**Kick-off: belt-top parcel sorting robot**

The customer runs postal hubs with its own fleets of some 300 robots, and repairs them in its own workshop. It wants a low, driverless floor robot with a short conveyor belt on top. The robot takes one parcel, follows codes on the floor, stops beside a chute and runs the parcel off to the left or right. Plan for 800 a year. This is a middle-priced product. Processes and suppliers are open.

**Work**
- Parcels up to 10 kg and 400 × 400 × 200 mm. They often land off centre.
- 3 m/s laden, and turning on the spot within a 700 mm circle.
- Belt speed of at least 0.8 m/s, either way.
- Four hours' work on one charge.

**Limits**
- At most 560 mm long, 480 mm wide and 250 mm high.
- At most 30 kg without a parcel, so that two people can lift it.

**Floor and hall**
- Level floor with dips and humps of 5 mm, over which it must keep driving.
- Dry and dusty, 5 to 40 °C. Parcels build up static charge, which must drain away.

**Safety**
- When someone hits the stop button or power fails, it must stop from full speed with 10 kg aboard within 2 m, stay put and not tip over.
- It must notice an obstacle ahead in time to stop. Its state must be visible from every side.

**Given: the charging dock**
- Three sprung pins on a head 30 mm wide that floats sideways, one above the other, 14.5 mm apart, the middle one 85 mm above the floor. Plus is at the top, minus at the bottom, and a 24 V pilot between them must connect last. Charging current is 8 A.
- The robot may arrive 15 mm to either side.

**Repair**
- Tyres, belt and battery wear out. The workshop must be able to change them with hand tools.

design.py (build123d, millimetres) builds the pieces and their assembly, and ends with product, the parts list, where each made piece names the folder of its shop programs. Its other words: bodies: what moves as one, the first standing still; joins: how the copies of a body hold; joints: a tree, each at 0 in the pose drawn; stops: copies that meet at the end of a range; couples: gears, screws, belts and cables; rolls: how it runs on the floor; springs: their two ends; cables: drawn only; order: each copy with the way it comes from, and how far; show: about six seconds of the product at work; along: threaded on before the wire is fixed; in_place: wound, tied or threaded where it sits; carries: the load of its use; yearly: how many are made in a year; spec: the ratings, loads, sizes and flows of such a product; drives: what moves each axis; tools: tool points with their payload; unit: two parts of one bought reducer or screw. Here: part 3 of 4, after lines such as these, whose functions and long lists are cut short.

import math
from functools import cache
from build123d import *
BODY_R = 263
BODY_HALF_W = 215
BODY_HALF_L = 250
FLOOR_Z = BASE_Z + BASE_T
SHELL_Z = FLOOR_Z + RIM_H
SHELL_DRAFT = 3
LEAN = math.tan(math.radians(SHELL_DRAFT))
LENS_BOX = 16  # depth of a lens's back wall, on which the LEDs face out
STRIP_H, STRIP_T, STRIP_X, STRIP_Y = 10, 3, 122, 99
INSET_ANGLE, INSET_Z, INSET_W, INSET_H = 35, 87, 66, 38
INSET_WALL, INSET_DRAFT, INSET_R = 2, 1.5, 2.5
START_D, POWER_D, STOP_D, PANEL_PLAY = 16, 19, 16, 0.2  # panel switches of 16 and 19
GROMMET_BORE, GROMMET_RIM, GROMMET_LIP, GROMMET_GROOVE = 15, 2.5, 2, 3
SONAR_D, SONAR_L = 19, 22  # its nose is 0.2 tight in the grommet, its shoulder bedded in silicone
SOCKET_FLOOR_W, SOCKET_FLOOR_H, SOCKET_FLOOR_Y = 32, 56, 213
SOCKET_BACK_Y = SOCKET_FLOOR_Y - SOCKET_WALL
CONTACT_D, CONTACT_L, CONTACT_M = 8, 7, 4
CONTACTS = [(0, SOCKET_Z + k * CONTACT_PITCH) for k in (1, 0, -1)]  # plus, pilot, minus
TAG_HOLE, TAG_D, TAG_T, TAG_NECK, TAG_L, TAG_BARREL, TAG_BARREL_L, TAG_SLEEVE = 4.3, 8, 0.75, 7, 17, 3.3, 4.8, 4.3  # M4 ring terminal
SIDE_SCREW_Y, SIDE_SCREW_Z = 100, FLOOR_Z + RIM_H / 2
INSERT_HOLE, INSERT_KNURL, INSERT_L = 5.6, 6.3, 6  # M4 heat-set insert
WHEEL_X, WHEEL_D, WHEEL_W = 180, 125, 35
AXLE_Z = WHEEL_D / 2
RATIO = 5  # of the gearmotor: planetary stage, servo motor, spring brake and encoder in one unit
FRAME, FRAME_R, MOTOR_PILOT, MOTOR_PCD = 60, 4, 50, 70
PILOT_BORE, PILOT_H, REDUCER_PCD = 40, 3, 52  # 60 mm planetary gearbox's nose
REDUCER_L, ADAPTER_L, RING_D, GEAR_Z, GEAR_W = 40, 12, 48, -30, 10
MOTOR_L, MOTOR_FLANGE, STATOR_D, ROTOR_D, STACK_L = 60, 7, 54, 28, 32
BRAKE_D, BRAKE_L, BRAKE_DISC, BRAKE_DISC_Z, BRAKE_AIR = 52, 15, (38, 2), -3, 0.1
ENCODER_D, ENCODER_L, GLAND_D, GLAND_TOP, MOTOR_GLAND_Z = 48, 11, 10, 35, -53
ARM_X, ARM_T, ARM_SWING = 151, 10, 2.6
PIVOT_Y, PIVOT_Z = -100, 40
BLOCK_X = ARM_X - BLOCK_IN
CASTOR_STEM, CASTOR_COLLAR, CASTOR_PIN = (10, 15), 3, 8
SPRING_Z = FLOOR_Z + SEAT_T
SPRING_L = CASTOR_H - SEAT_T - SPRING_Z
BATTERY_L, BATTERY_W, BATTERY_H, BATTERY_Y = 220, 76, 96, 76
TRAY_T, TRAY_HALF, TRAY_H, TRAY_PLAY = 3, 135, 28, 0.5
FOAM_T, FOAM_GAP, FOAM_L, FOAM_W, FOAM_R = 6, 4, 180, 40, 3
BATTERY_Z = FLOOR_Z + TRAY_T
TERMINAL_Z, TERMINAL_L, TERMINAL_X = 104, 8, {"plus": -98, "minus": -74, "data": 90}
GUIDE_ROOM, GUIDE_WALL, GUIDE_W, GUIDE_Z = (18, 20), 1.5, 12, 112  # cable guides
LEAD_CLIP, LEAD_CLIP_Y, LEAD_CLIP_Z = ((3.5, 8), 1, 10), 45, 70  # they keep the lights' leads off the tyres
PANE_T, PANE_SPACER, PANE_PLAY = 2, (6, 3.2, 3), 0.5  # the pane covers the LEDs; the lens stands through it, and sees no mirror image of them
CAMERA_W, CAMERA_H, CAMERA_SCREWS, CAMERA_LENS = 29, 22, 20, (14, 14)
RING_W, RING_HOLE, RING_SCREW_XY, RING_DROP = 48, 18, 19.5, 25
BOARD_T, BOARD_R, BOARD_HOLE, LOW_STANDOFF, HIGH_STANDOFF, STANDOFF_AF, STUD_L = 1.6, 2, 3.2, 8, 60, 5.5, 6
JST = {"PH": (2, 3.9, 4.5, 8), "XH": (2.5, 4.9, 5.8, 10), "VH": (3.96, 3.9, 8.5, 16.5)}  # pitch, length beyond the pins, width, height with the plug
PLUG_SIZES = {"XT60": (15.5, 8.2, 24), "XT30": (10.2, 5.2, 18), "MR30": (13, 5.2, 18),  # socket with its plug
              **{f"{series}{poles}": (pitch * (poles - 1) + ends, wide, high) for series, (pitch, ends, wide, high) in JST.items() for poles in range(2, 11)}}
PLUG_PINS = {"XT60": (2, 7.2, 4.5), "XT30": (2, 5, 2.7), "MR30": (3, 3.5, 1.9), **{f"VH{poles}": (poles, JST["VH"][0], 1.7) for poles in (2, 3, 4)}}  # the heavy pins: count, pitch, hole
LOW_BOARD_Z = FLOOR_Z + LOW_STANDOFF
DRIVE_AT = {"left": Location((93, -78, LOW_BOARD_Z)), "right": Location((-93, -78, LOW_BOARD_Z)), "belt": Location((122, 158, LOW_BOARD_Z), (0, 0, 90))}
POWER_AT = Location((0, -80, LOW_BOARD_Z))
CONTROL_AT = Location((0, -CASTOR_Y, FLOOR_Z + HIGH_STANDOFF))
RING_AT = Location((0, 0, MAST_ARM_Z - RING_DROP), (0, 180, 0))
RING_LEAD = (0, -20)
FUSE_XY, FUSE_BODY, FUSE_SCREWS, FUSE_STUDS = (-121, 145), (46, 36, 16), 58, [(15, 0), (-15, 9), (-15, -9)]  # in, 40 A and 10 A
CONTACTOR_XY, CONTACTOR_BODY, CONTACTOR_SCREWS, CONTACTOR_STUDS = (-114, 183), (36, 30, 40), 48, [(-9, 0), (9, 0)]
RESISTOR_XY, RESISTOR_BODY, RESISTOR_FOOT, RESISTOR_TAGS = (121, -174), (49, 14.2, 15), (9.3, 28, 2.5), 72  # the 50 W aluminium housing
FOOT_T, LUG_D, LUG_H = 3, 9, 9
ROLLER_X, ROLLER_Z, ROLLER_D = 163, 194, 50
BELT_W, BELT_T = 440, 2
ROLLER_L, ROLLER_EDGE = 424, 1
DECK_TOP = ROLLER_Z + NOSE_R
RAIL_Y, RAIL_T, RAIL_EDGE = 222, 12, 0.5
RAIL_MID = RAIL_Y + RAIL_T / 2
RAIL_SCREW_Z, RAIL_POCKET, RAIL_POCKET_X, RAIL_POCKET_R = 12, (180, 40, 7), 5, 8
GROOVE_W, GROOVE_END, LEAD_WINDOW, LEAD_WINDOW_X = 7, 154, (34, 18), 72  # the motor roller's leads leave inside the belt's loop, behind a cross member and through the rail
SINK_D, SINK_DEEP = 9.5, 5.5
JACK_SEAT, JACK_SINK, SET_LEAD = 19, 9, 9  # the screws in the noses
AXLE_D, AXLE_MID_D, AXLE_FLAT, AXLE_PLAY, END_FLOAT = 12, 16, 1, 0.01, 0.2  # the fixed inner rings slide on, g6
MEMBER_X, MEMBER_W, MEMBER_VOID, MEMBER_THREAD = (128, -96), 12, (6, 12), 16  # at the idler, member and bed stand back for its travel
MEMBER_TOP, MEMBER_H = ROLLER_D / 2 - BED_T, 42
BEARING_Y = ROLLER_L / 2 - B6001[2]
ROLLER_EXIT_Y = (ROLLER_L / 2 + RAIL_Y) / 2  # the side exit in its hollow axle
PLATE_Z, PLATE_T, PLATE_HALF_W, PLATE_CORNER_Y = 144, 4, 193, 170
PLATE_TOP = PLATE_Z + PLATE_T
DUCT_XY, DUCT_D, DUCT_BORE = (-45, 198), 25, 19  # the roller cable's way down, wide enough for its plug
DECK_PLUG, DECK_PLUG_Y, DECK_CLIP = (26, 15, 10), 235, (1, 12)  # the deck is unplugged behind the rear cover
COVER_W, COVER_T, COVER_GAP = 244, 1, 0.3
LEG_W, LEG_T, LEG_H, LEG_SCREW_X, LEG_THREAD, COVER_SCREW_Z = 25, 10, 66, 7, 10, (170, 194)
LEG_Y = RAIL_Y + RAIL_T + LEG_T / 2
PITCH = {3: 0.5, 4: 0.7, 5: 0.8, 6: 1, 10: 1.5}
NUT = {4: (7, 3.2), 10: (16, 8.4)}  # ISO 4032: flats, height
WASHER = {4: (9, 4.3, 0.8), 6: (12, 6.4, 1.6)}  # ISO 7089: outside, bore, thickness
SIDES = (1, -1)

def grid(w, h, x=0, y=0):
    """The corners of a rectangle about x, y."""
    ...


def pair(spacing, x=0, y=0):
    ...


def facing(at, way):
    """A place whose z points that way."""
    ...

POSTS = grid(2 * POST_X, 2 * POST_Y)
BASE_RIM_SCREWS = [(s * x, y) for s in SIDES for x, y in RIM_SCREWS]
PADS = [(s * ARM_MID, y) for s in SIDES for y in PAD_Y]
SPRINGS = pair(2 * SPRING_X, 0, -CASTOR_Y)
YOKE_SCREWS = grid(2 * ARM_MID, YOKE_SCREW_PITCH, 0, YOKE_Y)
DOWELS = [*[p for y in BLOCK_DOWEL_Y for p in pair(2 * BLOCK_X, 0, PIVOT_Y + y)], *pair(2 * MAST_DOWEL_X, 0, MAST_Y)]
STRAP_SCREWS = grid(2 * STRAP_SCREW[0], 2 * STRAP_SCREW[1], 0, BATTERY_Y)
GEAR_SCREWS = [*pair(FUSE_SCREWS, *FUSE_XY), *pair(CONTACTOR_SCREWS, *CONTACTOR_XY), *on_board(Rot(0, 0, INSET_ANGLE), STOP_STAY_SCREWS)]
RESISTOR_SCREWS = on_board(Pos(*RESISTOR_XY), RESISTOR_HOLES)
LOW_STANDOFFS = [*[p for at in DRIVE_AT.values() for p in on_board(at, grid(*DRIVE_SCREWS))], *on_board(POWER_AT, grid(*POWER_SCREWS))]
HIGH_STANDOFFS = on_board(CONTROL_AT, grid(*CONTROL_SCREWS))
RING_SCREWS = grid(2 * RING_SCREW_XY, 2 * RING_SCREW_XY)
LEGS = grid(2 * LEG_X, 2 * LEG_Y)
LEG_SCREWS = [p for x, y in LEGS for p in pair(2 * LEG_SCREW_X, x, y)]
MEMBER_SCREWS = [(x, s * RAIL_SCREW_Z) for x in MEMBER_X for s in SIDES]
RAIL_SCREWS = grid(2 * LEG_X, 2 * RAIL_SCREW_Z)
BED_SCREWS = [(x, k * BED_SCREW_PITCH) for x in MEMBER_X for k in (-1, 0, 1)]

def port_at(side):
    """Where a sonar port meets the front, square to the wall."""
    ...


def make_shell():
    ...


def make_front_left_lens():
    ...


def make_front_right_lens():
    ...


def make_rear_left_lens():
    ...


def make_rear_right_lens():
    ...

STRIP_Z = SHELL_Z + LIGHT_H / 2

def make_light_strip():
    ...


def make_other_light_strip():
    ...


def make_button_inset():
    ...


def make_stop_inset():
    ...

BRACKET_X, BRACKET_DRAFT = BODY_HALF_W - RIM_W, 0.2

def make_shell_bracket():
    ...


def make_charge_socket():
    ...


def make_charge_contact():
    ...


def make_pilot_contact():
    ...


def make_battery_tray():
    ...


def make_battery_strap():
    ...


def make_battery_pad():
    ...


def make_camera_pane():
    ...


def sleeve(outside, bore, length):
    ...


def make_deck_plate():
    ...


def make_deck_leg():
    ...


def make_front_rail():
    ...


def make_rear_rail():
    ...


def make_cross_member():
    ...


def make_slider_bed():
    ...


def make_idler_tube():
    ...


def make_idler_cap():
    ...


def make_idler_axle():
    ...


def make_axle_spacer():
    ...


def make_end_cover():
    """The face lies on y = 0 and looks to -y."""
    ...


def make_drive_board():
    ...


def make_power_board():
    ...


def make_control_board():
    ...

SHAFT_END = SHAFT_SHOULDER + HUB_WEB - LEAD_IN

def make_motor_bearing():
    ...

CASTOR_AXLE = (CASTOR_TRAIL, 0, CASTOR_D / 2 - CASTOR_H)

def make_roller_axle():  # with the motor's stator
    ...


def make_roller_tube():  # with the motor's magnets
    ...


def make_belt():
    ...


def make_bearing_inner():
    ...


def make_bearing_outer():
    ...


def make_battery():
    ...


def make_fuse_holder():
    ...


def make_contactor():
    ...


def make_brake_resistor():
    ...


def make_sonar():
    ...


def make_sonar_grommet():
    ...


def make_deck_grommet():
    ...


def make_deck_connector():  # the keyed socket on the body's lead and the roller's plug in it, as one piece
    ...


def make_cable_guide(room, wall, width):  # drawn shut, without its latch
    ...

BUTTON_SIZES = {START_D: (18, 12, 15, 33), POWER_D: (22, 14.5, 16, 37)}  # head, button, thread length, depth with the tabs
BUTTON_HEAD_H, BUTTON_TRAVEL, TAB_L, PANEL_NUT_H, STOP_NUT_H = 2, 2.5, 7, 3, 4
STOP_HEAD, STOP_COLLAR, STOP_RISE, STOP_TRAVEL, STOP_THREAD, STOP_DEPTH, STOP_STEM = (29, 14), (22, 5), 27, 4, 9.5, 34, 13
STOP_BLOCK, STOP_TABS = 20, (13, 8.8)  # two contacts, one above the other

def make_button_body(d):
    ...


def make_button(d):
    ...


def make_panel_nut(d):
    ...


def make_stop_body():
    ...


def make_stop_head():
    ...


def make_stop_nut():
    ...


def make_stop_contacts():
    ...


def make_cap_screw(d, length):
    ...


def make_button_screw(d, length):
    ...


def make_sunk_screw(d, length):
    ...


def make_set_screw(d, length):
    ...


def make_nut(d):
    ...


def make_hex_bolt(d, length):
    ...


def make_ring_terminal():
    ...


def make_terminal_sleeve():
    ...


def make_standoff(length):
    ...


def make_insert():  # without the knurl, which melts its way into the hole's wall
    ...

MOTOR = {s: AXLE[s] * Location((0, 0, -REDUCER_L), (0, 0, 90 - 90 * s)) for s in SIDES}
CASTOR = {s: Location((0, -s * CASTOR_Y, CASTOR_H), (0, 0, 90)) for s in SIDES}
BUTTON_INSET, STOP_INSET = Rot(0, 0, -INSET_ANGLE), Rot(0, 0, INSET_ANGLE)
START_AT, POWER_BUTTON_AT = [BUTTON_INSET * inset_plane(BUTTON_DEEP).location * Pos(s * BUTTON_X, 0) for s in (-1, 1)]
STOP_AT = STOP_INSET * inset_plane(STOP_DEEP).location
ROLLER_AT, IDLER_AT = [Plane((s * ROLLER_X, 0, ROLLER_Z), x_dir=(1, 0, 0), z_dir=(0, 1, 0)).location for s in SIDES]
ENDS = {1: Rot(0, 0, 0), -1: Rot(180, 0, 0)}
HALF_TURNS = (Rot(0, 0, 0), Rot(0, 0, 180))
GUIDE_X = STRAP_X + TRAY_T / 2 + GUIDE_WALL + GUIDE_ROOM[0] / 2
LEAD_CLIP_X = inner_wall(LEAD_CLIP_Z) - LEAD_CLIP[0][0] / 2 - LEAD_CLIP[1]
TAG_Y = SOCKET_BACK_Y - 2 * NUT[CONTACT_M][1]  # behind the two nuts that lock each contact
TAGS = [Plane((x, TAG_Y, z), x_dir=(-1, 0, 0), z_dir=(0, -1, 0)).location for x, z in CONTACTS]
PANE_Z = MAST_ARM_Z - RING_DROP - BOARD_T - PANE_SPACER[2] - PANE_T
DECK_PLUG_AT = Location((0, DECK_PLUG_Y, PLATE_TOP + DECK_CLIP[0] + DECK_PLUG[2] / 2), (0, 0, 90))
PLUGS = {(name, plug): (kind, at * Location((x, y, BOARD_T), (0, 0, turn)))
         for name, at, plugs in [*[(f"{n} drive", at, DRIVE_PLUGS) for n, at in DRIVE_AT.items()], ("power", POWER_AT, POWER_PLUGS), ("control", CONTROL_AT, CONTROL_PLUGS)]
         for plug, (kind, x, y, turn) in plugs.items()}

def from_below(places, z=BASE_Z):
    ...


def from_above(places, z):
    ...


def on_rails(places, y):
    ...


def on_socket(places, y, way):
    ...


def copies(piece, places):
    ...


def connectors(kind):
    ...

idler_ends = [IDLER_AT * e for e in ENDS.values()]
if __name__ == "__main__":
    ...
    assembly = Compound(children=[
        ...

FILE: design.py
        *copies(sleeve(*PANE_SPACER), from_above(RING_SCREWS, PANE_Z + PANE_T)),  # Pane spacer
        Pos(0, 0, PANE_Z) * make_camera_pane(),  # Camera pane-1
        *copies(make_button_screw(3, 12), from_below(RING_SCREWS, PANE_Z)),  # Optics screw
        Pos(0, BATTERY_Y, FLOOR_Z) * make_battery_tray(),  # Battery tray-1
        Pos(0, BATTERY_Y, BATTERY_Z) * make_battery(),  # Battery-1
        Pos(0, BATTERY_Y, BATTERY_Z + BATTERY_H + FOAM_GAP - FOAM_T) * make_battery_pad(),  # Battery pad-1
        Pos(0, BATTERY_Y, BATTERY_Z) * make_battery_strap(),  # Battery strap-1
        *copies(sleeve(*WASHER[4]), from_above(STRAP_SCREWS, BATTERY_Z + TRAY_T)),  # Washer
        *copies(make_button_screw(4, 12), from_above(STRAP_SCREWS, BATTERY_Z + TRAY_T + WASHER[4][2])),  # Strap screw
        *copies(make_cable_guide(GUIDE_ROOM, GUIDE_WALL, GUIDE_W), from_above(pair(2 * GUIDE_X, 0, BATTERY_Y), GUIDE_Z)),  # Cable guide
        Pos(*FUSE_XY, FLOOR_Z) * make_fuse_holder(),  # Fuse holder-1
        Pos(*CONTACTOR_XY, FLOOR_Z) * make_contactor(),  # Contactor-1
        Pos(*RESISTOR_XY, FLOOR_Z) * make_brake_resistor(),  # Brake resistor-1
        *copies(make_button_screw(4, 8), from_above(GEAR_SCREWS, FLOOR_Z + FOOT_T)),  # Fitting screw
        *copies(make_button_screw(3, 6), from_above(RESISTOR_SCREWS, FLOOR_Z + RESISTOR_FOOT[2])),  # Resistor screw
        *copies(make_standoff(LOW_STANDOFF), from_above(LOW_STANDOFFS, FLOOR_Z)),  # Low standoff
        *copies(make_standoff(HIGH_STANDOFF), from_above(HIGH_STANDOFFS, FLOOR_Z)),  # High standoff
        *copies(make_drive_board(), DRIVE_AT.values()),  # Drive board
        POWER_AT * make_power_board(),  # Power board-1
        CONTROL_AT * make_control_board(),  # Control board-1
        *copies(make_button_screw(3, 6), from_above(LOW_STANDOFFS, LOW_BOARD_Z + BOARD_T) + from_above(HIGH_STANDOFFS, FLOOR_Z + HIGH_STANDOFF + BOARD_T)),  # Board screw
        *connectors("XT60"),  # Connector XT60
        *connectors("XT30"),  # Connector XT30
        *connectors("MR30"),  # Connector MR30
        *connectors("VH2"),  # Connector VH2
        *connectors("VH3"),  # Connector VH3
        *connectors("VH4"),  # Connector VH4
        *connectors("XH2"),  # Connector XH2
        *connectors("XH3"),  # Connector XH3
        *connectors("XH4"),  # Connector XH4
        *connectors("XH5"),  # Connector XH5
        *connectors("XH6"),  # Connector XH6
        *connectors("XH8"),  # Connector XH8
        *connectors("XH10"),  # Connector XH10
        *connectors("PH4"),  # Connector PH4
        *connectors("PH5"),  # Connector PH5
        Pos(0, 0, 0) * make_charge_socket(),  # Charge socket-1
        *copies(make_charge_contact(), on_socket(CONTACTS[::2], SOCKET_FLOOR_Y, 1)),  # Charge contact
        *copies(make_pilot_contact(), on_socket(CONTACTS[1:2], SOCKET_FLOOR_Y, 1)),  # Pilot contact
        *copies(make_nut(CONTACT_M), [at for y in (SOCKET_BACK_Y, TAG_Y + NUT[CONTACT_M][1], TAG_Y - TAG_T) for at in on_socket(CONTACTS, y, -1)]),  # Contact nut
        *copies(make_ring_terminal(), TAGS),  # Ring terminal
        *copies(make_terminal_sleeve(), TAGS),  # Terminal sleeve
        Pos(0, 0, 0) * make_shell(),  # Shell-1
        Pos(0, 0, 0) * make_front_left_lens(),  # Front left lens-1
        Pos(0, 0, 0) * make_front_right_lens(),  # Front right lens-1
        Pos(0, 0, 0) * make_rear_left_lens(),  # Rear left lens-1
        Pos(0, 0, 0) * make_rear_right_lens(),  # Rear right lens-1
        *copies(make_light_strip(), HALF_TURNS),  # LED strip A
        *copies(make_other_light_strip(), HALF_TURNS),  # LED strip B
        *copies(make_shell_bracket(), HALF_TURNS),  # Shell bracket
        *copies(make_cable_guide(*LEAD_CLIP), [t * Location((LEAD_CLIP_X, s * LEAD_CLIP_Y, LEAD_CLIP_Z), (0, -SHELL_DRAFT, 0)) for t in HALF_TURNS for s in SIDES]),  # Lead clip
        *copies(make_insert(), [t * facing((BRACKET_X, s * SIDE_SCREW_Y, SIDE_SCREW_Z), (1, 0, 0)) for t in HALF_TURNS for s in SIDES]),  # Insert
        *copies(make_button_screw(4, 14), [t * facing((BODY_HALF_W, s * SIDE_SCREW_Y, SIDE_SCREW_Z), (1, 0, 0)) for t in HALF_TURNS for s in SIDES]),  # Shell screw
        BUTTON_INSET * make_button_inset(),  # Button inset-1
        START_AT * make_button_body(START_D),  # Start switch-1
        START_AT * make_button(START_D),  # Start button-1
        START_AT * make_panel_nut(START_D),  # Start nut-1
        POWER_BUTTON_AT * make_button_body(POWER_D),  # Power switch-1
        POWER_BUTTON_AT * make_button(POWER_D),  # Power button-1
        POWER_BUTTON_AT * make_panel_nut(POWER_D),  # Power nut-1
        STOP_INSET * make_stop_inset(),  # Stop inset-1
        STOP_AT * make_stop_body(),  # Emergency stop body-1
        STOP_AT * make_stop_head(),  # Emergency stop head-1
        STOP_AT * make_stop_nut(),  # Emergency stop nut-1
        STOP_AT * make_stop_contacts(),  # Emergency stop contacts-1
        *copies(make_sonar_grommet(), map(port_at, SIDES)),  # Sonar grommet
        *copies(make_sonar(), map(port_at, SIDES)),  # Sonar
        Pos(0, 0, PLATE_Z) * make_deck_plate(),  # Deck plate-1
        Pos(*DUCT_XY, PLATE_TOP) * make_deck_grommet(),  # Deck grommet-1
        DECK_PLUG_AT * make_cable_guide(DECK_PLUG[1:], *DECK_CLIP),  # Connector clip-1
        DECK_PLUG_AT * make_deck_connector(),  # Deck connector-1
        *copies(sleeve(*WASHER[6]), from_above(POSTS, PLATE_TOP)),  # Deck washer
        *copies(make_hex_bolt(6, 16), from_above(POSTS, PLATE_TOP + WASHER[6][2])),  # Deck screw
        *copies(make_deck_leg(), [Pos(x, y, PLATE_TOP) * HALF_TURNS[x < 0] for x, y in LEGS]),  # Deck leg
        *copies(make_button_screw(4, 12), from_below(LEG_SCREWS, PLATE_Z)),  # Leg screw
        Location((0, -RAIL_Y, ROLLER_Z), (90, 0, 0)) * make_front_rail(),  # Front rail-1
        Location((0, RAIL_Y, ROLLER_Z), (-90, 0, 0)) * make_rear_rail(),  # Rear rail-1
        *copies(make_button_screw(5, 20), on_rails(RAIL_SCREWS, LEG_Y + LEG_T / 2)),  # Rail screw
        *copies(make_cross_member(), [Pos(x, 0, ROLLER_Z) for x in MEMBER_X]),  # Cross member
        *copies(make_cap_screw(5, 20), on_rails(MEMBER_SCREWS, RAIL_Y + RAIL_T - SINK_DEEP)),  # Member screw
        Pos(0, 0, ROLLER_Z + MEMBER_TOP) * make_slider_bed(),  # Slider bed-1
        *copies(make_sunk_screw(3, 8), from_above(BED_SCREWS, DECK_TOP - BELT_T)),  # Bed screw
        ROLLER_AT * make_roller_axle(),  # Motor roller axle-1
        ROLLER_AT * make_roller_tube(),  # Motor roller tube-1
        *copies(make_motor_bearing(), [ROLLER_AT * e * Pos(0, 0, BEARING_Y) for e in ENDS.values()]),  # Motor roller bearing
        *copies(make_set_screw(5, 10), [facing((ROLLER_X + AXLE_D / 2 - AXLE_FLAT + 10, s * RAIL_MID, ROLLER_Z), (1, 0, 0)) for s in SIDES]),  # Roller set screw
        IDLER_AT * make_idler_tube(),  # Idler tube-1
        IDLER_AT * make_idler_axle(),  # Idler axle-1
        *copies(make_idler_cap(), [e * Pos(0, 0, ROLLER_L / 2) for e in idler_ends]),  # Idler cap
        *copies(make_bearing_outer(), [e * Pos(0, 0, BEARING_Y) for e in idler_ends]),  # Idler bearing outer
        *copies(make_bearing_inner(), [e * Pos(0, 0, BEARING_Y) for e in idler_ends]),  # Idler bearing inner
        *copies(make_axle_spacer(), [e * Pos(0, 0, ROLLER_L / 2) for e in idler_ends]),  # Axle spacer
        *copies(make_cap_screw(5, 25), [facing((-ROLLER_X - JACK_SEAT, s * RAIL_MID, ROLLER_Z), (-1, 0, 0)) for s in SIDES]),  # Jack screw
        Pos(0, 0, ROLLER_Z) * make_belt(),  # Belt-1
        *copies(make_end_cover(), [t * Pos(0, -BODY_HALF_L, PLATE_Z) for t in HALF_TURNS]),  # End cover
        *copies(make_button_screw(3, 6), [facing((s * COVER_W / 2, e * LEG_Y, z), (s, 0, 0)) for s in SIDES for e in SIDES for z in COVER_SCREW_Z]),  # Cover screw
    ])


# Wiring

BEND = 3.3  # a cable's bend radius, in diameters
XT60_PIN, XT30_PIN, LEAD_D = PLUG_PINS["XT60"][1] / 2, PLUG_PINS["XT30"][1] / 2, 1.5
POLES = ((1, "red"), (-1, "black"))
MOTOR_ARCH, HIGH_ARCH, LIGHT_ARCH, LOW_ARCH = 122, 120, 108, 78  # heights at which cables cross the body
LANE_X, LANE_Z = [[middle + k * 6 for k in (-1, 0, 1)] for middle in (GUIDE_X, GUIDE_Z)]


def cable(d, colour, *corners, starts_on="frame"):
    """A cable from corner to corner, with round bends."""
    corners = [Vector(c) for c in corners]
    ways = [(b - a).normalized() for a, b in zip(corners, corners[1:])]
    points = [(corners[0], ways[0])]
    for corner, before, after in zip(corners[1:], ways, ways[1:]):
        lead = BEND * d * math.tan(math.radians(before.get_angle(after)) / 2)
        points += [(corner - before * lead, before), (corner + after * lead, after)]
    points.append((corners[-1], ways[-1]))
    bodies = [starts_on] + ["frame"] * len(points)
    return {"d": d, "finish": f"{colour} rubber", "through": [[b, [round(v, 1) for v in p], [round(v, 3) for v in w]] for b, (p, w) in zip(bodies, points)]}


def point(at, x=0.0, y=0.0, z=0.0):
    return (at * Pos(x, y, z)).position

def plug(board, name, pin=0.0):
    """The mouth of a plug; pin shifts along its row."""
    kind, at = PLUGS[board, name]
    return point(at, pin, 0, PLUG_SIZES[kind][2])


def over(p, z):
    return Vector(p.X, p.Y, z)


def rise(p, z):
    return p, over(p, z)


def drop(p, z):
    return over(p, z), p


def tail(at, depth, lead, x=0.0, y=0.0):
    """Out of the back of a panel part."""
    return point(at, x, y, -depth), point(at, x, y, -depth - lead)


def climb(run, z):
    """A run, and then straight up."""
    return *run, over(run[-1], z)


def pole(board, name, n):
    """The mouth of pin n of a JST plug."""
    kind = PLUGS[board, name][0]
    return plug(board, name, (n - (int(kind[2:]) + 1) / 2) * JST[kind[:2]][0])


def terminals(xy, body, studs):
    return [Vector(xy[0] + x, xy[1] + y, FLOOR_Z + body[2] + LUG_H) for x, y in studs]


def lane(side, column, row):
    """Forward through a cable guide and over the wheel motor."""
    return [Vector(side * LANE_X[column], y, LANE_Z[row]) for y in (BATTERY_Y + 2 * GUIDE_W, -FRAME / 2)]


def battery(terminal, lead):
    mouth = Vector(TERMINAL_X[terminal], BATTERY_Y + BATTERY_W / 2 + TERMINAL_L, TERMINAL_Z)
    return mouth, mouth + Vector(0, lead, 0)


def contact_tail(k, lead):
    """Out of a charge contact's ring terminal."""
    return point(TAGS[k], TAG_NECK + TAG_BARREL_L, 0, TAG_BARREL / 2), point(TAGS[k], TAG_L + lead, 0, TAG_BARREL / 2)


def resistor_tag(side):
    return point(Pos(*RESISTOR_XY), side * (RESISTOR_TAGS / 2 - 2), 0, FLOOR_Z + RESISTOR_BODY[2] / 2)


def strip_end(side, way, inner, lead):
    """Out of the end of a light strip, along its lens: toward the robot's end, or on its side."""
    inset = LENS_BOX - STRIP_T / 2 - (STRIP_Z - SHELL_Z) * LEAN
    ahead = math.sqrt((BODY_R - inset) ** 2 - STRIP_X**2)
    end = Vector(side * STRIP_X, way * ahead, STRIP_Z) if inner else Vector(side * (BODY_HALF_W - inset), way * STRIP_Y, STRIP_Z)
    return end, end + lead * (Vector(-side * ahead, way * STRIP_X).normalized() if inner else Vector(0, -way))


def side_cables(side, name):
    drive = f"{name} drive"
    along_wall = [*strip_end(side, -1, False, 10), *[Vector(side * LEAD_CLIP_X, s * WHEEL_D / 2, LEAD_CLIP_Z) for s in (-1, 1)], *strip_end(side, 1, False, 10)[::-1]]
    gland = lambda z: point(MOTOR[side], 0, GLAND_TOP, z)
    return [
        cable(6, "black", *rise(gland(MOTOR_GLAND_Z), MOTOR_ARCH), *drop(plug(drive, "motor"), MOTOR_ARCH), starts_on="rocker"),
        cable(3, "brown", *rise(gland(-MOTOR_L - BRAKE_L / 2), MOTOR_ARCH), *drop(plug("power", f"{name} brake"), MOTOR_ARCH), starts_on="rocker"),
        cable(4.5, "grey", *rise(gland(-MOTOR_L - BRAKE_L - ENCODER_L / 2), MOTOR_ARCH + 8), *drop(plug(drive, "encoder"), MOTOR_ARCH + 8), starts_on="rocker"),
        *[cable(2.8, colour, *rise(plug("power", name, k * XT30_PIN), LOW_ARCH), *drop(plug(drive, "supply", k * XT30_PIN), LOW_ARCH)) for k, colour in POLES],
        cable(3, "violet", *rise(plug("control", name), HIGH_ARCH - 8), *drop(plug(drive, "bus"), HIGH_ARCH - 8)),
        cable(3, "grey", *climb(tail(port_at(side), GROMMET_GROOVE + GROMMET_LIP + SONAR_L, 11), HIGH_ARCH + 10), *drop(plug("control", f"{name} sonar"), HIGH_ARCH + 10)),
        *[cable(LEAD_D, colour, *climb([p + Vector(0, 0, 2 * k) for p in strip_end(side, -1, True, 30 - 2 * k)], LIGHT_ARCH - 2 * k),
                *drop(pole("control", f"{name} lights", n), LIGHT_ARCH - 2 * k)) for n, (k, colour) in enumerate(POLES, 1)],
        *[cable(LEAD_D, colour, *[p + Vector(0, 0, 2 * k) for p in along_wall]) for k, colour in POLES],
    ]


def roller_cables(d, colour, k, z, name):
    """From the motor roller's axle through the rear rail to the deck connector, and on from there through the grommet, with a loop for lifting the deck plate."""
    beside, in_groove = k * (GROOVE_W - d - 0.4) / 2, RAIL_Y + RAIL_POCKET[2] / 2
    level, plug_y, (duct_x, duct_y) = ROLLER_Z + beside, DECK_PLUG_Y + 2 * beside, DUCT_XY
    plug_z, duct_x = DECK_PLUG_AT.position.Z, duct_x - 2 * beside
    return [
        cable(d, colour, (ROLLER_X - AXLE_D / 4, ROLLER_EXIT_Y, level), (GROOVE_END - 2, ROLLER_EXIT_Y, level), (MEMBER_X[0] + MEMBER_W, in_groove, level), (LEAD_WINDOW_X + 12, in_groove, level),
              (LEAD_WINDOW_X - 20 - 2 * k, LEG_Y + 3, level), (DECK_PLUG[0] - 4 * k, LEG_Y, plug_z), (DECK_PLUG[0] / 2, plug_y, plug_z)),
        cable(d, colour, (-DECK_PLUG[0] / 2, plug_y, plug_z), (duct_x, plug_y, plug_z), (duct_x, duct_y, plug_z), (duct_x, duct_y, z), (duct_x, 146, z), *drop(plug("belt drive", name), z)),
    ]


def names(piece, count, first=1):
    return [f"{piece}-{n}" for n in range(first, first + count)]


def plugs_of(board):
    """The connectors' copies on that board."""
    kinds = [kind for kind, _ in PLUGS.values()]
    return [f"Connector {kind}-{kinds[:k + 1].count(kind)}" for k, ((name, _), kind) in enumerate(zip(PLUGS, kinds)) if name == board]


BOARDS = {"left drive": "Drive board-1", "right drive": "Drive board-2", "belt drive": "Drive board-3", "power": "Power board-1", "control": "Control board-1"}
WHEELS = ((1, "left", 1), (2, "right", -1))  # copy number, name, side
CASTORS = ((1, "front", 1), (2, "rear", -1))
BUTTONS = (("start", START_AT, BUTTON_TRAVEL), ("power", POWER_BUTTON_AT, BUTTON_TRAVEL), ("stop", STOP_AT, STOP_TRAVEL))
FUSE_IN, FUSE_OUT, FUSE_FEED = terminals(FUSE_XY, FUSE_BODY, FUSE_STUDS)
CONTACTOR_IN, CONTACTOR_OUT = terminals(CONTACTOR_XY, CONTACTOR_BODY, CONTACTOR_STUDS)
CONTACTOR_COIL = Vector(CONTACTOR_XY[0], CONTACTOR_XY[1] - 10, FLOOR_Z + CONTACTOR_BODY[2])
ABOVE, BELOW, FRONT, REAR, LEFT, RIGHT = [0, 0, 1], [0, 0, -1], [0, -1, 0], [0, 1, 0], [1, 0, 0], [-1, 0, 0]


def put(copies, way=ABOVE, travel=40, **more):
    return {"put": [copies] if isinstance(copies, str) else copies, "from": list(way), "travel": travel, **more}


def outward(at, way=1):
    return [round(way * v, 4) for v in at.z_axis.direction]


def gearmotor(n):
    """The copies of one gearmotor that don't turn."""
    return [*[f"{piece}-{n}" for piece in ("Reducer case", "Motor case", "Motor stator", "Motor brake", "Motor encoder")],
            *names("Reducer bearing", 2, 2 * n - 1), *names("Motor bearing", 2, 2 * n - 1)]


def rotor(n):
    return [f"{piece}-{n}" for piece in ("Motor rotor", "Reducer sun", "Brake disc")]


def drive_module(n, name, side):
    out, back = [side, 0, 0], [-side, 0, 0]
    return [
        {"group": f"{name} wheel", "steps": [put(f"Wheel hub-{n}"), {"put": [f"Tyre-{n}"], "in_place": "poured"}]},  # the melt is injected round the hub
        {"group": f"{name} block", "steps": [put(f"Pivot block-{n}"), put(f"Pivot bush-{2 * n - 1}", out), put(f"Pivot bush-{2 * n}", back)]},
        {"group": f"{name} gearmotor", "steps": [put([*gearmotor(n), *rotor(n), f"Reducer output-{n}"]), put(names("Motor screw", 4, 4 * n - 3), back, 80)]},  # it is bought so
        {"group": f"{name} module", "steps": [
            put(f"Swing arm-{n}"), put(f"Pivot pin-{n}", back), put(f"@{name} block", back), {"put": [f"Circlip-{n}"], "in_place": "opened"},
            put(f"@{name} gearmotor", back, 60), put(names("Reducer screw", 4, 4 * n - 3), out),
            put(f"Wheel key-{n}", REAR), put(f"@{name} wheel", out), put(f"Wheel washer-{n}", out), put(f"Wheel screw-{n}", out)]},
        put(f"@{name} module", ABOVE, 130),
    ]


def castor_unit(n, name, carrier, *fittings):
    return [
        {"group": f"{name} castor", "steps": [put(carrier), *fittings, put([f"Castor stem-{n}", f"Castor hood-{n}", *names("Castor wheel", 2, 2 * n - 1)], BELOW), put(f"Castor nut-{n}")]},
        put(f"@{name} castor", ABOVE, 80),
    ]


def female(d, start, end, pitch=None):
    return {"male": False, "d": d, "pitch": pitch or PITCH[d], "from": list(start), "to": list(end)}


def male(d, start, end, pitch=None):
    return {**female(d, start, end, pitch), "male": True}


def bolt_circle(d, circle, start, end):
    return [female(d, (x, y, start), (x, y, end)) for x, y in grid(circle / math.sqrt(2), circle / math.sqrt(2))]


def made(name, material, finish, **more):
    return {name: {"folder": name.lower().replace(" ", "_"), "material": material, "finish": finish, **more}}


def bought(what, material, finish, grams, **more):
    return {"bought": what, "material": material, "finish": finish, "grams": grams, **more}


def standoff(length, grams):
    return bought(f"male-female hexagon standoff M3 x {length} + 6, 5.5 across flats, brass", "brass", "brass", grams,
                  threads=[male(3, (0, 0, 0), (0, 0, -STUD_L)), female(3, (0, 0, length), (0, 0, length - STUD_L))])


def jst(kind, amps, grams):
    return {f"Connector {kind}": bought(f"JST {kind[:2]} board socket with plug, {kind[2:]} poles, {amps} A", "pa6", "white plastic", grams)}


def panel_thread(d, length):
    return [male(d, (0, 0, 0), (0, 0, -length), 1)]


def nut_thread(d, high=PANEL_NUT_H):
    return [female(d, (0, 0, -INSET_WALL), (0, 0, -INSET_WALL - high), 1)]


ALU, ALU_SHEET, STEEL_SHEET, TURNED_STEEL = "aluminium 6061-T6", "aluminium 5052-H32", "steel DC01", "free-cutting steel 11SMnPb30"
BLACK, BLACK_STEEL, LENS_BLUE = "#1c1d20 paint", "blackened steel", "#a8dcff plastic"
GEARMOTOR = ("brushless servo gearmotor 60 mm, 24 V 200 W, 0.64 N m, 3000 rpm, 11 A, with planetary gearbox 5:1, 14 mm keyed shaft on two sealed bearings, "
             "spring-applied brake 0.62 N m, 1024-line encoder and Hall sensors")
ROLLER = "brushless motor roller 50 x 424, direct drive, 24 V 80 W, 2.2 N m, with Hall sensors, leads out of the axle's side"
CASTOR_UNIT = "twin-wheel castor 50 for guided vehicles, M10 x 15, 40 kg, 3 m/s, with sealed ball bearings and polyurethane treads"
START = "panel push button 16 mm, momentary, flush, 3 A"
POWER = "panel push button 19 mm, latching, flush, 5 A, lit 12 V"
STOP = "emergency stop button 16 mm, 29 mm head, pull release, 2 NC"
DRAG_LINKS = ("Earthing drag", "Drag middle link", "Drag end link")
TAG = "crimp ring terminal M4, red, 0.5-1.5 mm2"
STRIP = "flexible LED strip in a silicone sleeve, blue-white, 12 V 1.5 W, adhesive"
SCREWS = {"Rim screw": "ISO7380 M3x12", "Skid screw": "ISO7380 M4x10", "Drag screw": "ISO7380 M5x8", "Chassis screw": "ISO7380 M6x16", "Yoke screw": "ISO4762 M5x16",
          "Reducer screw": "ISO4762 M5x20", "Motor screw": "ISO4762 M4x16", "Wheel screw": "ISO7380 M5x16", "Bridge screw": "ISO7380 M5x8",
          "Mast screw": "ISO7380 M4x14", "Camera screw": "ISO7380 M3x10", "Optics screw": "ISO7380 M3x12", "Strap screw": "ISO7380 M4x12", "Fitting screw": "ISO7380 M4x8",
          "Board screw": "ISO7380 M3x6", "Seat screw": "ISO7380 M4x12", "Bed screw": "ISO10642 M3x8", "Rail screw": "ISO7380 M5x20", "Dowel": "ISO2338 4x10",
          "Stay screw": "ISO7380 M3x8", "Castor nut": "ISO4032 M10", "Contact nut": "ISO4032 M4", "Washer": "ISO7089 M4", "Resistor screw": "ISO7380 M3x6",
          "Idler bearing outer": "BEARING 6001", "Idler bearing inner": "BEARING 6001"}
BLACK_SCREWS = {"Deck screw": "ISO4017 M6x16", "Deck washer": "ISO7089 M6", "Leg screw": "ISO7380 M4x12", "Member screw": "ISO4762 M5x20",
                "Roller set screw": "ISO4026 M5x10", "Jack screw": "ISO4762 M5x25", "Cover screw": "ISO7380 M3x6"}

product = {
    "name": "Belt-top parcel sorting robot",
    "yearly": 800,  # two or three fleets of some 300
    "pieces": {
        **made("Shell", "ABS", "#f07d12 plastic"),
        **made("Front left lens", "PC", LENS_BLUE), **made("Front right lens", "PC", LENS_BLUE),
        **made("Rear left lens", "PC", LENS_BLUE), **made("Rear right lens", "PC", LENS_BLUE),
        **made("Button inset", "ABS", "black plastic"), **made("Stop inset", "ABS", "black plastic"), **made("Shell bracket", "ABS", "black plastic"),
        **made("Charge socket", "PC-ABS V0", "black plastic"), **made("Charge contact", "brass C360", "silver"), **made("Pilot contact", "brass C360", "silver"),
        **made("Base plate", ALU, "aluminium"), **made("Rim", "aluminium 6061-T4", "#6f747a paint"), **made("Deck post", ALU, "aluminium"),
        **made("Skid", "acetal (POM)", "black plastic"),
        **made("Castor bridge", "structural steel S355", "zinc steel"), **made("Castor yoke", "structural steel S355", "zinc steel"),
        **made("Stop stay", "structural steel S355", "zinc steel"), **made("Socket stay", "structural steel S355", "zinc steel"),
        **made("Battery tray", ALU_SHEET, "aluminium"), **made("Battery strap", ALU_SHEET, "aluminium"), **made("Battery pad", "foam", "black foam"),
        **made("Camera mast", "aluminium 6063-T6", BLACK), **made("Camera pane", "acrylic", "clear"),
        **made("Pivot block", ALU, "aluminium"), **made("Pivot pin", "alloy steel 42CrMo4", "steel"), **made("Swing arm", ALU, "aluminium"),
        **made("Stop pad", "rubber NBR", "black rubber"), **made("Rocker spring", "spring steel", "steel"), **made("Spring seat", "acetal (POM)", "black plastic"),
        **made("Wheel hub", ALU, "aluminium"), **made("Tyre", "TPU", "#2b2d30 rubber"), **made("Wheel washer", TURNED_STEEL, "zinc steel"),
        **made("Deck plate", ALU_SHEET, BLACK), **made("Deck leg", ALU, BLACK), **made("Front rail", ALU, BLACK), **made("Rear rail", ALU, BLACK),
        **made("Cross member", "aluminium 6063-T6", "aluminium"), **made("Slider bed", ALU_SHEET, "aluminium"), **made("End cover", STEEL_SHEET, BLACK),
        **made("Idler tube", ALU, "aluminium"), **made("Idler cap", ALU, "aluminium"), **made("Idler axle", "steel C45", BLACK_STEEL), **made("Axle spacer", ALU, "aluminium"),
        **made("Drive board", "FR4", "green plastic"), **made("Power board", "FR4", "green plastic"),
        **made("Control board", "FR4", "green plastic"), **made("Ring light board", "FR4", "white plastic"),
        "Motor case": bought(GEARMOTOR, "aluminium", "black paint", 230),
        "Motor stator": bought(GEARMOTOR, "copper", "copper", 400),
        "Motor rotor": bought(GEARMOTOR, "steel", "steel", 200),
        "Motor bearing": bought(GEARMOTOR, "steel", "steel", 21),
        "Motor brake": bought(GEARMOTOR, "steel", "zinc steel", 170),
        "Brake disc": bought(GEARMOTOR, "bakelite", "brown plastic", 4),
        "Motor encoder": bought(GEARMOTOR, "pa6", "black plastic", 30),
        "Reducer case": bought(GEARMOTOR, "steel", "aluminium", 440, threads=bolt_circle(5, REDUCER_PCD, 0, -ADAPTER_L) + bolt_circle(4, MOTOR_PCD, -REDUCER_L, ADAPTER_L - 1 - REDUCER_L)),
        "Reducer output": bought(GEARMOTOR, "steel", "steel", 190, threads=[female(5, (0, 0, SHAFT_END), (0, 0, SHAFT_END - 14))]),
        "Reducer sun": bought(GEARMOTOR, "steel", "steel", 15),
        "Reducer bearing": bought(GEARMOTOR, "steel", "steel", 18),
        "Motor roller axle": bought(ROLLER, "steel", BLACK_STEEL, 1100),
        "Motor roller tube": bought(ROLLER, "steel", "zinc steel", 1150),
        "Motor roller bearing": bought(ROLLER, "steel", "steel", 21),
        "Belt": bought("endless antistatic conveyor belt, black PVC on polyester, 440 x 2, 807.5 inside, 5 N/mm at 1%, with two K6 guides", "rubber", "#26282b rubber", 900),
        **{link: bought("static drag chain, three links DIN5685-A 3 x 16, stainless", "stainless steel 304", "stainless steel", 2.7) for link in DRAG_LINKS},
        "Castor stem": bought(CASTOR_UNIT, "zinc steel", "zinc steel", 23.3, threads=[male(CASTOR_STEM[0], (0, 0, 0), (0, 0, CASTOR_STEM[1]))]),
        "Castor hood": bought(CASTOR_UNIT, "aluminium", "black paint", 70),
        "Castor wheel": bought(CASTOR_UNIT, "polyurethane", "black rubber", 40),
        "Battery": bought("lithium iron phosphate battery pack 8S2P, 25.6 V 12 Ah, 60 A, with protection board, thermistor and CAN", "pvc", "#1f6fd0 plastic", 2900),
        "Fuse holder": bought("two-way covered fuse holder with fuses, 32 V, 40 A and 10 A", "pa6", "black plastic", 80),
        "Contactor": bought("DC contactor 48 V 80 A, coil 24 V 3 W", "pa6", "grey plastic", 130),
        "Brake resistor": bought("aluminium-housed brake resistor, 5 ohm 50 W", "aluminium", "gold", 40),
        "Camera": bought("global-shutter floor code reader, 12 V 2 W, 100 frames a second, with lens", "aluminium", "black paint", 70,
                         threads=[female(3, (x, y, 0), (x, y, -6)) for x, y in grid(CAMERA_SCREWS, CAMERA_SCREWS)]),
        "Sonar": bought("ultrasonic distance sensor 15 mm, 12 V, 40 kHz, 3 m", "pa6", "#101012 plastic", 12),
        "Sonar grommet": bought("push-in rubber bush with a barb, hole 20, bore 15, 3 mm panel", "rubber", "black rubber", 1.7),
        "Deck grommet": bought("push-in rubber bush with a barb, hole 25, bore 19, 4 mm panel", "rubber", "black rubber", 2.7),
        "LED strip A": bought(STRIP, "silicone", "white plastic", 6), "LED strip B": bought(STRIP, "silicone", "white plastic", 6),
        "Start switch": bought(START, "stainless steel 304", "stainless steel", 13.7, threads=panel_thread(START_D, BUTTON_SIZES[START_D][2])),
        "Start button": bought(START, "stainless steel 304", "stainless steel", 2.3),
        "Start nut": bought(START, "brass", "nickel", 2.4, threads=nut_thread(START_D)),
        "Power switch": bought(POWER, "stainless steel 304", "stainless steel", 21.6, threads=panel_thread(POWER_D, BUTTON_SIZES[POWER_D][2])),
        "Power button": bought(POWER, "pc", "#8fb4ff plastic", 3.6),
        "Power nut": bought(POWER, "brass", "nickel", 4.2, threads=nut_thread(POWER_D)),
        "Emergency stop body": bought(STOP, "pa6", "black plastic", 5, threads=panel_thread(STOP_D, STOP_THREAD)),
        "Emergency stop head": bought(STOP, "pa6", "red plastic", 6),
        "Emergency stop nut": bought(STOP, "pa6", "grey plastic", 1.5, threads=nut_thread(STOP_D, STOP_NUT_H)),
        "Emergency stop contacts": bought(STOP, "pa6", "grey plastic", 5),
        "Connector XT60": bought("XT60 board socket with plug, 60 A", "pa6", "yellow plastic", 7),
        "Connector XT30": bought("XT30 board socket with plug, 30 A peak", "pa6", "yellow plastic", 2),
        "Connector MR30": bought("MR30 three-pole board socket with plug, 30 A peak", "pa6", "yellow plastic", 3),
        **jst("VH2", 10, 1.6), **jst("VH3", 10, 2.3), **jst("VH4", 10, 3), **jst("PH4", 2, 0.4), **jst("PH5", 2, 0.5),
        **jst("XH2", 3, 0.4), **jst("XH3", 3, 0.6), **jst("XH4", 3, 0.8), **jst("XH5", 3, 1), **jst("XH6", 3, 1.2), **jst("XH8", 3, 1.5), **jst("XH10", 3, 1.9),
        "Deck connector": bought("Micro-Fit 3.0 cable socket with latching plug, 8 poles, 8.5 A", "pa6", "black plastic", 4),
        "Connector clip": bought("self-adhesive connector clip 15 x 10, nylon", "pa6", "black plastic", 0.8),
        "Cable guide": bought("self-adhesive cable guide 18 x 20, nylon", "pa6", "white plastic", 2),
        "Lead clip": bought("self-adhesive cable clip 3.5 x 8, nylon", "pa6", "white plastic", 0.3),
        "Low standoff": standoff(LOW_STANDOFF, 1.8), "High standoff": standoff(HIGH_STANDOFF, 13.3), "Ring light standoff": standoff(RING_DROP, 5.5),
        "Pane spacer": bought("aluminium round spacer M3 x 3, plain, outside 6", "aluminium", "aluminium", 0.16),
        "Insert": bought(f"brass heat-set insert M4 x {INSERT_L}, knurl {INSERT_KNURL}, for a {INSERT_HOLE} hole", "brass", "brass", 0.7, threads=[female(4, (0, 0, 0), (0, 0, -INSERT_L))]),
        "Pivot bush": bought("flanged composite bush 10 x 12 x 7, flange 18", "mild steel strip with sintered bronze and PTFE lining", "tin-plated steel", 2.9),
        "Circlip": bought("shaft circlip DIN 471 10 x 1, groove 9.6 x 1.1", "spring steel", "blackened spring steel", 0.4),
        "Wheel key": bought("parallel key DIN6885 A 5 x 5 x 16, steel C45", "steel C45", "bright steel", 2.9),
        "Ring terminal": bought(TAG, "copper, tinned", "tin", 0.56), "Terminal sleeve": bought(TAG, "pvc", "red plastic", 0.08),
        "Shell screw": {"bought": "ISO7380 M4x14", "finish": "zinc steel"},
        **{name: {"bought": size} for name, size in SCREWS.items()},
        **{name: {"bought": size, "finish": BLACK_STEEL} for name, size in BLACK_SCREWS.items()},
    },
    "bodies": {
        "frame": ["Base plate-1"],
        "rocker": [*names("Swing arm", 2), *names("Pivot pin", 2), *names("Circlip", 2), *gearmotor(1), *gearmotor(2), *names("Motor screw", 8), *names("Reducer screw", 8),
                   "Castor yoke-1", *names("Yoke screw", len(YOKE_SCREWS)), *names("Spring seat", 2, 3), *names("Seat screw", 2, 3), "Castor stem-1", "Castor nut-1"],
        **{f"{name} wheel": [f"{piece}-{n}" for piece in ("Reducer output", "Wheel key", "Wheel hub", "Tyre", "Wheel washer", "Wheel screw")] for n, name, _ in WHEELS},
        **{f"{name} rotor": rotor(n) for n, name, _ in WHEELS},
        **{f"{name} castor": [f"Castor hood-{n}"] for n, name, _ in CASTORS},
        **{f"{name} castor wheel {k}": [f"Castor wheel-{2 * n - 2 + k}"] for n, name, _ in CASTORS for k in (1, 2)},
        "drive roller": ["Motor roller tube-1", *names("Motor roller bearing", 2)],
        "idler": ["Idler tube-1", *names("Idler cap", 2), *names("Idler bearing outer", 2)],
        "start button": ["Start button-1"], "power button": ["Power button-1"], "stop button": ["Emergency stop head-1"],
    },
    "joins": [
        *[[dowel, "Base plate-1", "press"] for dowel in names("Dowel", len(DOWELS))],
        *[[bush, f"Pivot block-{n}", "press"] for n in (1, 2) for bush in names("Pivot bush", 2, 2 * n - 1)],
        *[join for n in (1, 2) for join in (
            [f"Tyre-{n}", f"Wheel hub-{n}", "overmould"], [f"Pivot pin-{n}", f"Swing arm-{n}", "press"],
            [f"Cable guide-{n}", "Battery strap-1", "glue"], [f"Shell bracket-{n}", "Shell-1", "glue"],
            [f"Sonar grommet-{n}", "Shell-1", "snap"], [f"Sonar-{n}", f"Sonar grommet-{n}", "press"], [f"Sonar-{n}", f"Sonar grommet-{n}", "glue"],
            [f"Idler cap-{n}", "Idler tube-1", "press"], [f"Idler bearing outer-{n}", f"Idler cap-{n}", "press"])],
        *[[pad, "Base plate-1", "glue"] for pad in names("Stop pad", len(PADS))],
        *[[clip, "Shell-1", "glue"] for clip in names("Lead clip", 4)],
        *[[insert, f"Shell bracket-{n}", "press"] for n in (1, 2) for insert in names("Insert", 2, 2 * n - 1)],  # melted in hot
        *[[f"{piece}-1", "Shell-1", "glue"] for piece in ("Front left lens", "Front right lens", "Rear left lens", "Rear right lens", "Button inset", "Stop inset", "Charge socket")],
        ["LED strip A-1", "Rear left lens-1", "glue"], ["LED strip A-2", "Front right lens-1", "glue"],
        ["LED strip B-1", "Rear right lens-1", "glue"], ["LED strip B-2", "Front left lens-1", "glue"],
        *[[pin, "Charge socket-1", "press"] for pin in (*names("Charge contact", 2), "Pilot contact-1")],
        ["Battery pad-1", "Battery strap-1", "glue"], ["Deck grommet-1", "Deck plate-1", "snap"],
        ["Connector clip-1", "Deck plate-1", "glue"], ["Deck connector-1", "Connector clip-1", "clamp"],
        *[[f"{link}-1", f"{before}-1", "linked"] for before, link in zip(DRAG_LINKS, DRAG_LINKS[1:])],
        *[[connector, copy, "solder"] for name, copy in BOARDS.items() for connector in plugs_of(name)],
    ],
    "joints": [
        {"name": "suspension", "type": "hinge", "on": "frame", "moves": "rocker", "at": [BLOCK_X, PIVOT_Y, PIVOT_Z], "axis": LEFT, "range": [-ARM_SWING, ARM_SWING]},
        *[joint for _, name, side in WHEELS for joint in (
            {"name": f"{name} wheel", "type": "hinge", "on": "rocker", "moves": f"{name} wheel", "at": [side * WHEEL_X, 0, AXLE_Z], "axis": LEFT},
            {"name": f"{name} rotor", "type": "hinge", "on": "rocker", "moves": f"{name} rotor", "at": list(MOTOR[side].position), "axis": LEFT})],
        *[{"name": f"{name} swivel", "type": "hinge", "on": on, "moves": f"{name} castor", "at": list(CASTOR[side].position), "axis": ABOVE}
          for (_, name, side), on in zip(CASTORS, ("rocker", "frame"))],
        *[{"name": f"{name} castor wheel {k}", "type": "hinge", "on": f"{name} castor", "moves": f"{name} castor wheel {k}", "at": list(point(CASTOR[side], *CASTOR_AXLE)), "axis": LEFT}
          for _, name, side in CASTORS for k in (1, 2)],
        {"name": "belt", "type": "hinge", "on": "frame", "moves": "drive roller", "at": [ROLLER_X, 0, ROLLER_Z], "axis": REAR},
        {"name": "idler", "type": "hinge", "on": "frame", "moves": "idler", "at": [-ROLLER_X, 0, ROLLER_Z], "axis": REAR},
        *[{"name": f"{name} button", "type": "slide", "on": "frame", "moves": f"{name} button", "at": list(at.position), "axis": outward(at, -1), "range": [0, travel]} for name, at, travel in BUTTONS],
    ],
    "stops": [{"joint": "suspension", "at": -ARM_SWING, "between": ["Swing arm-1", "Stop pad-1"]}, {"joint": "suspension", "at": ARM_SWING, "between": ["Swing arm-1", "Stop pad-2"]}],
    "springs": [{"copy": f"Rocker spring-{n}", "from": ["frame", [x, y, SPRING_Z]], "to": ["rocker", [x, y, SPRING_Z + SPRING_L]]} for n, (x, y) in enumerate(SPRINGS, 1)],
    "couples": [
        *[{"follows": f"{name} rotor", "drive": f"{name} wheel", "ratio": RATIO, "between": [f"Reducer sun-{n}", f"Reducer output-{n}"], "unit": True} for n, name, _ in WHEELS],
        {"follows": "idler", "drive": "belt", "between": ["Idler tube-1", "Motor roller tube-1"], "belt": "Belt-1"},
    ],
    "drives": [
        *[{"joint": f"{name} wheel", "by": [f"Motor stator-{n}", f"Motor rotor-{n}"], "rated": 3, "peak": 6, "speed": 2750, "brake": True} for n, name, _ in WHEELS],
        {"joint": "belt", "by": ["Motor roller axle-1", "Motor roller tube-1"], "rated": 2.2, "peak": 4.4, "speed": 2120},
    ],
    "tools": [{"on": "Slider bed-1", "at": [0, 0, DECK_TOP], "payload_kg": 10}],
    "carries": [{"on": ["Slider bed-1"], "newtons": 100}],
    "rolls": {"along": FRONT, "wheels": [*[[f"{name} wheel", f"Tyre-{n}"] for n, name, _ in WHEELS],
                                         *[[f"{name} castor wheel {k}", f"Castor wheel-{2 * n - 2 + k}"] for n, name, _ in CASTORS for k in (1, 2)]]},
    # Rails
    #   25.6 V, 40 A fuse at the battery: the drive rail, through the contactor and by XT60 to the power board; from there by a 15 A fuse and an XT30 to each drive board.
    #     The control board precharges it through a transistor and a 22 ohm PTC while it holds the drives' converters off, and then closes the contactor.
    #   25.6 V, 10 A fuse at the battery: the always-live feed, by VH4 to the power board. It takes the charge.
    #   25.6 V, 2 A fuse on the power board: by XH6 through the power button to the converter, and on through the emergency stop to contactor, brakes and precharge (1.4 A in all).
    #   12 V 1 A: a converter on the power board, by XH10 to the control board, which makes its 3.3 V from it. It feeds the gate driver of the switches for contactor and brakes.
    #   12 V for the gates, 5 V for the encoder and 3.3 V are made on each drive board, from the drive rail.
    # Loads and inputs
    #   Wheel motors, 11 A rated and 22 A peak, and the motor roller, 4 A and 8 A: one drive board each; phases by MR30, encoder and Hall sensors by XH8.
    #   Drive boards and the battery's protection board: CAN from the control board, by XH4.
    #   Brake resistor, 6 A in pulses: chopper on the power board, by VH2. In service the drives brake electrically.
    #   Spring brakes, 24 V 0.3 A each: a transistor on the power board holds them off, by XH3. Without current they stop the laden robot from 3 m/s in 1.8 m, and hold it.
    #   Emergency stop: both its contacts lie in series with the coils of contactor (0.13 A) and brakes and with the precharge, so it cuts all three drives and brakes the wheels; logic and radio stay on.
    #   Charge contacts, 8 A, by VH3: the dock's 24 V on the pilot contact closes a relay on the power board, so a flat or switched-off robot charges too.
    #   Camera (XH5), ring light and four light strips (XH2), two sonars (PH4), the start button and the power button's lamp (PH5): 12 V and signals from the control board.
    #   Static charge leaves the antistatic belt by the motor roller, the bare seats of rails, legs and deck plate, the posts, the base and the drag chain.
    "cables": [
        cable(4.5, "red", *battery("plus", 23), *drop(FUSE_IN, 72)),
        cable(4.5, "red", *rise(FUSE_OUT, 92), *drop(CONTACTOR_IN, 92)),
        cable(4.5, "red", *rise(CONTACTOR_OUT, LANE_Z[0]), *lane(-1, 1, 0), *drop(plug("power", "battery", XT60_PIN), LANE_Z[0])),
        cable(4.5, "black", *battery("minus", 40), (-LANE_X[0], 156, LANE_Z[1]), *lane(-1, 0, 1), (-76, -36, LANE_Z[1]), *drop(plug("power", "battery", -XT60_PIN), LANE_Z[1])),
        cable(2.8, "red", *rise(FUSE_FEED, LANE_Z[1]), *lane(-1, 2, 1), (-LANE_X[2], -76, LANE_Z[1]), (-23, -76, LANE_Z[1]), *drop(pole("power", "feed", 1), LANE_Z[1])),
        cable(3, "blue", *rise(CONTACTOR_COIL, LANE_Z[1]), (-LANE_X[1], 160, LANE_Z[1]), *lane(-1, 1, 1), (-LANE_X[1], -72, LANE_Z[1]), (-40, -72, LANE_Z[0]), *drop(pole("power", "feed", 3.5), LANE_Z[0])),
        *[cable(d, colour, *climb(contact_tail(k, 14 + 10 * k), LANE_Z[2]), (-LANE_X[k], 150 + 8 * k, LANE_Z[2]), *lane(-1, k, 2), (-LANE_X[k], -76 - 5 * k, LANE_Z[2]),
                (pole("power", "charge", k + 1).X, -76 - 5 * k, LANE_Z[2]), *drop(pole("power", "charge", k + 1), LANE_Z[2]))
          for k, (d, colour) in enumerate([(2.8, "orange"), (1.8, "yellow"), (2.8, "black")])],
        *[cable(2.8, colour, *rise(plug("belt drive", "supply", k * XT30_PIN), LOW_ARCH), (LANE_X[column], 126, LANE_Z[0]), *lane(1, column, 0),
                (LANE_X[column], plug("power", "belt", k * XT30_PIN).Y, LANE_Z[0]), *drop(plug("power", "belt", k * XT30_PIN), LANE_Z[0])) for column, (k, colour) in enumerate(POLES)],
        cable(3, "violet", *rise(plug("belt drive", "bus"), LANE_Z[2]), *lane(1, 2, 2), (LANE_X[2], -126, LANE_Z[2]), *drop(plug("control", "belt"), LANE_Z[2])),
        cable(3, "violet", *battery("data", 14), (LANE_X[0], 138, LANE_Z[1]), *lane(1, 0, 1), *drop(plug("control", "battery"), LANE_Z[2])),
        *roller_cables(3.6, "black", 1, 124, "motor"), *roller_cables(2.6, "grey", -1, 130, "encoder"),
        *[cable(2.8, "white", *rise(pole("power", "resistor", n), 65 + 2 * k), (60 + 2 * k, -122 + 2 * k, 65 + 2 * k), (72 + 2 * k, -130 + 2 * k, 44), (resistor_tag(k).X - 10 * (k > 0), -150, 44), *drop(resistor_tag(k), 44))
          for n, k in enumerate((-1, 1), 1)],  # under the yoke
        cable(4, "grey", *rise(plug("power", "control"), 114), *drop(plug("control", "power"), 114)),
        *[cable(LEAD_D, "yellow", *tail(STOP_AT, STOP_DEPTH, 40, -x, y), *drop(pole("power", "panel", n), INSET_Z + y))
          for n, (x, y) in enumerate(sorted(grid(*STOP_TABS), key=lambda tab: -tab[1]), 3)],
        *[cable(LEAD_D, "red", *tail(POWER_BUTTON_AT, BUTTON_SIZES[POWER_D][3], 70, tab * POWER_D / 4), *drop(pole("power", "panel", n), INSET_Z - 2 * tab)) for tab, n in ((-1, 2), (1, 1))],
        *[cable(LEAD_D, colour, *climb(tail(at, BUTTON_SIZES[d][3], lead, x * d / 4, y * d / 4), z), *drop(pole("control", "buttons", n), z))
          for n, (at, d, x, y, lead, z, colour) in enumerate([(POWER_BUTTON_AT, POWER_D, 0, 1, 10, 113, "red"), (POWER_BUTTON_AT, POWER_D, 0, -1, 16, 116, "blue"),
                                                              (START_AT, START_D, -1, 0, 14, 123, "green"), (START_AT, START_D, 1, 0, 14, 125, "black")], 1)],
        cable(3.5, "black", (0, CAMERA_W / 2, 98), (0, 31, 98), (0, 31, 125), *drop(plug("control", "camera"), 125)),
        cable(2.5, "white", *rise(point(RING_AT, *RING_LEAD), 96), (-10, -27, 96), (-29, -27, 96), (-29, -100, 96), *drop(plug("control", "ring"), 110)),
        *[c for _, name, side in WHEELS for c in side_cables(side, name)],
    ],
    "order": [
        put("Base plate-1"), put(names("Dowel", len(DOWELS))), put(names("Rim", 2)), put(names("Rim screw", len(BASE_RIM_SCREWS)), BELOW),
        put([*names("Deck post", 4), *names("Stop pad", len(PADS))]), put(names("Chassis screw", 4), BELOW),
        put(names("Skid", 4), BELOW), put([f"{link}-1" for link in DRAG_LINKS], BELOW), put([*names("Skid screw", 4), "Drag screw-1"], BELOW),
        put(["Fuse holder-1", "Contactor-1", "Brake resistor-1", "Stop stay-1"], ABOVE, 100), put([*names("Fitting screw", len(GEAR_SCREWS)), *names("Resistor screw", 2)]),
        *[step for wheel in WHEELS for step in drive_module(*wheel)], put(names("Chassis screw", 4, 5), BELOW),
        put(names("Spring seat", 2)), put(names("Seat screw", 2)), put(names("Rocker spring", 2)),
        *castor_unit(1, "front", "Castor yoke-1", put(names("Spring seat", 2, 3), BELOW), put(names("Seat screw", 2, 3), BELOW)),
        put(names("Yoke screw", len(YOKE_SCREWS))),  # they draw the yoke down on the springs
        *castor_unit(2, "rear", "Castor bridge-1"), put(names("Bridge screw", 4)),
        put("Socket stay-1"), put(names("Stay screw", 2)),

        {"group": "camera", "steps": [put("Camera mast-1"), put(names("Ring light standoff", 4), BELOW), put("Camera-1", BELOW, 50), put(names("Camera screw", 4)),
                                      put("Ring light board-1", BELOW, 60), put(names("Pane spacer", 4), BELOW, 60), put("Camera pane-1", BELOW, 60), put(names("Optics screw", 4), BELOW)]},
        put("@camera", ABOVE, 110), put(names("Mast screw", 2), BELOW),
        put([*names("Low standoff", len(LOW_STANDOFFS)), *names("High standoff", 4)]),
        *[{"group": f"{name} board", "steps": [put(copy), put(plugs_of(name))]} for name, copy in BOARDS.items()],
        put([f"@{name} board" for name in BOARDS], ABOVE, 110), put(names("Board screw", len(LOW_STANDOFFS) + 4)),
        put("Battery tray-1", ABOVE, 120), put("Battery-1", ABOVE, 120),
        {"group": "strap", "steps": [put("Battery strap-1"), put("Battery pad-1", BELOW, 110)]},
        put("@strap", ABOVE, 120), put(names("Washer", 4)), put(names("Strap screw", 4)), put(names("Cable guide", 2)),
        *[{"group": f"shell bracket {n}", "steps": [put(f"Shell bracket-{n}"), put(names("Insert", 2, 2 * n - 1), [side, 0, 0])]} for n, _, side in WHEELS],
        {"group": "buttons", "steps": [put("Button inset-1"), put(["Start switch-1", "Start button-1", "Power switch-1", "Power button-1"], outward(START_AT), 50),
                                       put(["Start nut-1", "Power nut-1"], outward(START_AT, -1))]},
        {"group": "stop", "steps": [put("Stop inset-1"), put(["Emergency stop body-1", "Emergency stop head-1"], outward(STOP_AT), 50),
                                    put("Emergency stop nut-1", outward(STOP_AT, -1)), put("Emergency stop contacts-1", outward(STOP_AT, -1))]},
        {"group": "socket", "steps": [put("Charge socket-1"), put([*names("Charge contact", 2), "Pilot contact-1"], REAR, 60), put(names("Contact nut", 3), FRONT), put(names("Contact nut", 3, 4), FRONT),
                                      put([*names("Ring terminal", 3), *names("Terminal sleeve", 3)], FRONT), put(names("Contact nut", 3, 7), FRONT)]},
        {"group": "shell", "steps": [
            put("Shell-1"), put("@buttons", outward(START_AT, -1)), put("@stop", outward(STOP_AT, -1)), put("@socket", FRONT),
            put(["Front left lens-1", "Front right lens-1", "Rear left lens-1", "Rear right lens-1"], BELOW),
            put([*names("LED strip A", 2), *names("LED strip B", 2)], BELOW), put(["@shell bracket 1", "@shell bracket 2"], BELOW),
            put(names("Lead clip", 2), RIGHT), put(names("Lead clip", 2, 3), LEFT),
            *[step for n, _, side in WHEELS for step in (put(f"Sonar grommet-{n}", outward(port_at(side))), put(f"Sonar-{n}", outward(port_at(side), -1)))]]},
        put("@shell", ABOVE, 130), put(names("Shell screw", 2), LEFT), put(names("Shell screw", 2, 3), RIGHT),  # its leads are plugged in through the hatch
        {"group": "deck", "steps": [put("Deck plate-1"), put(["Deck grommet-1", "Connector clip-1"]), put(names("Deck leg", 4)), put(names("Leg screw", 8), BELOW)]},
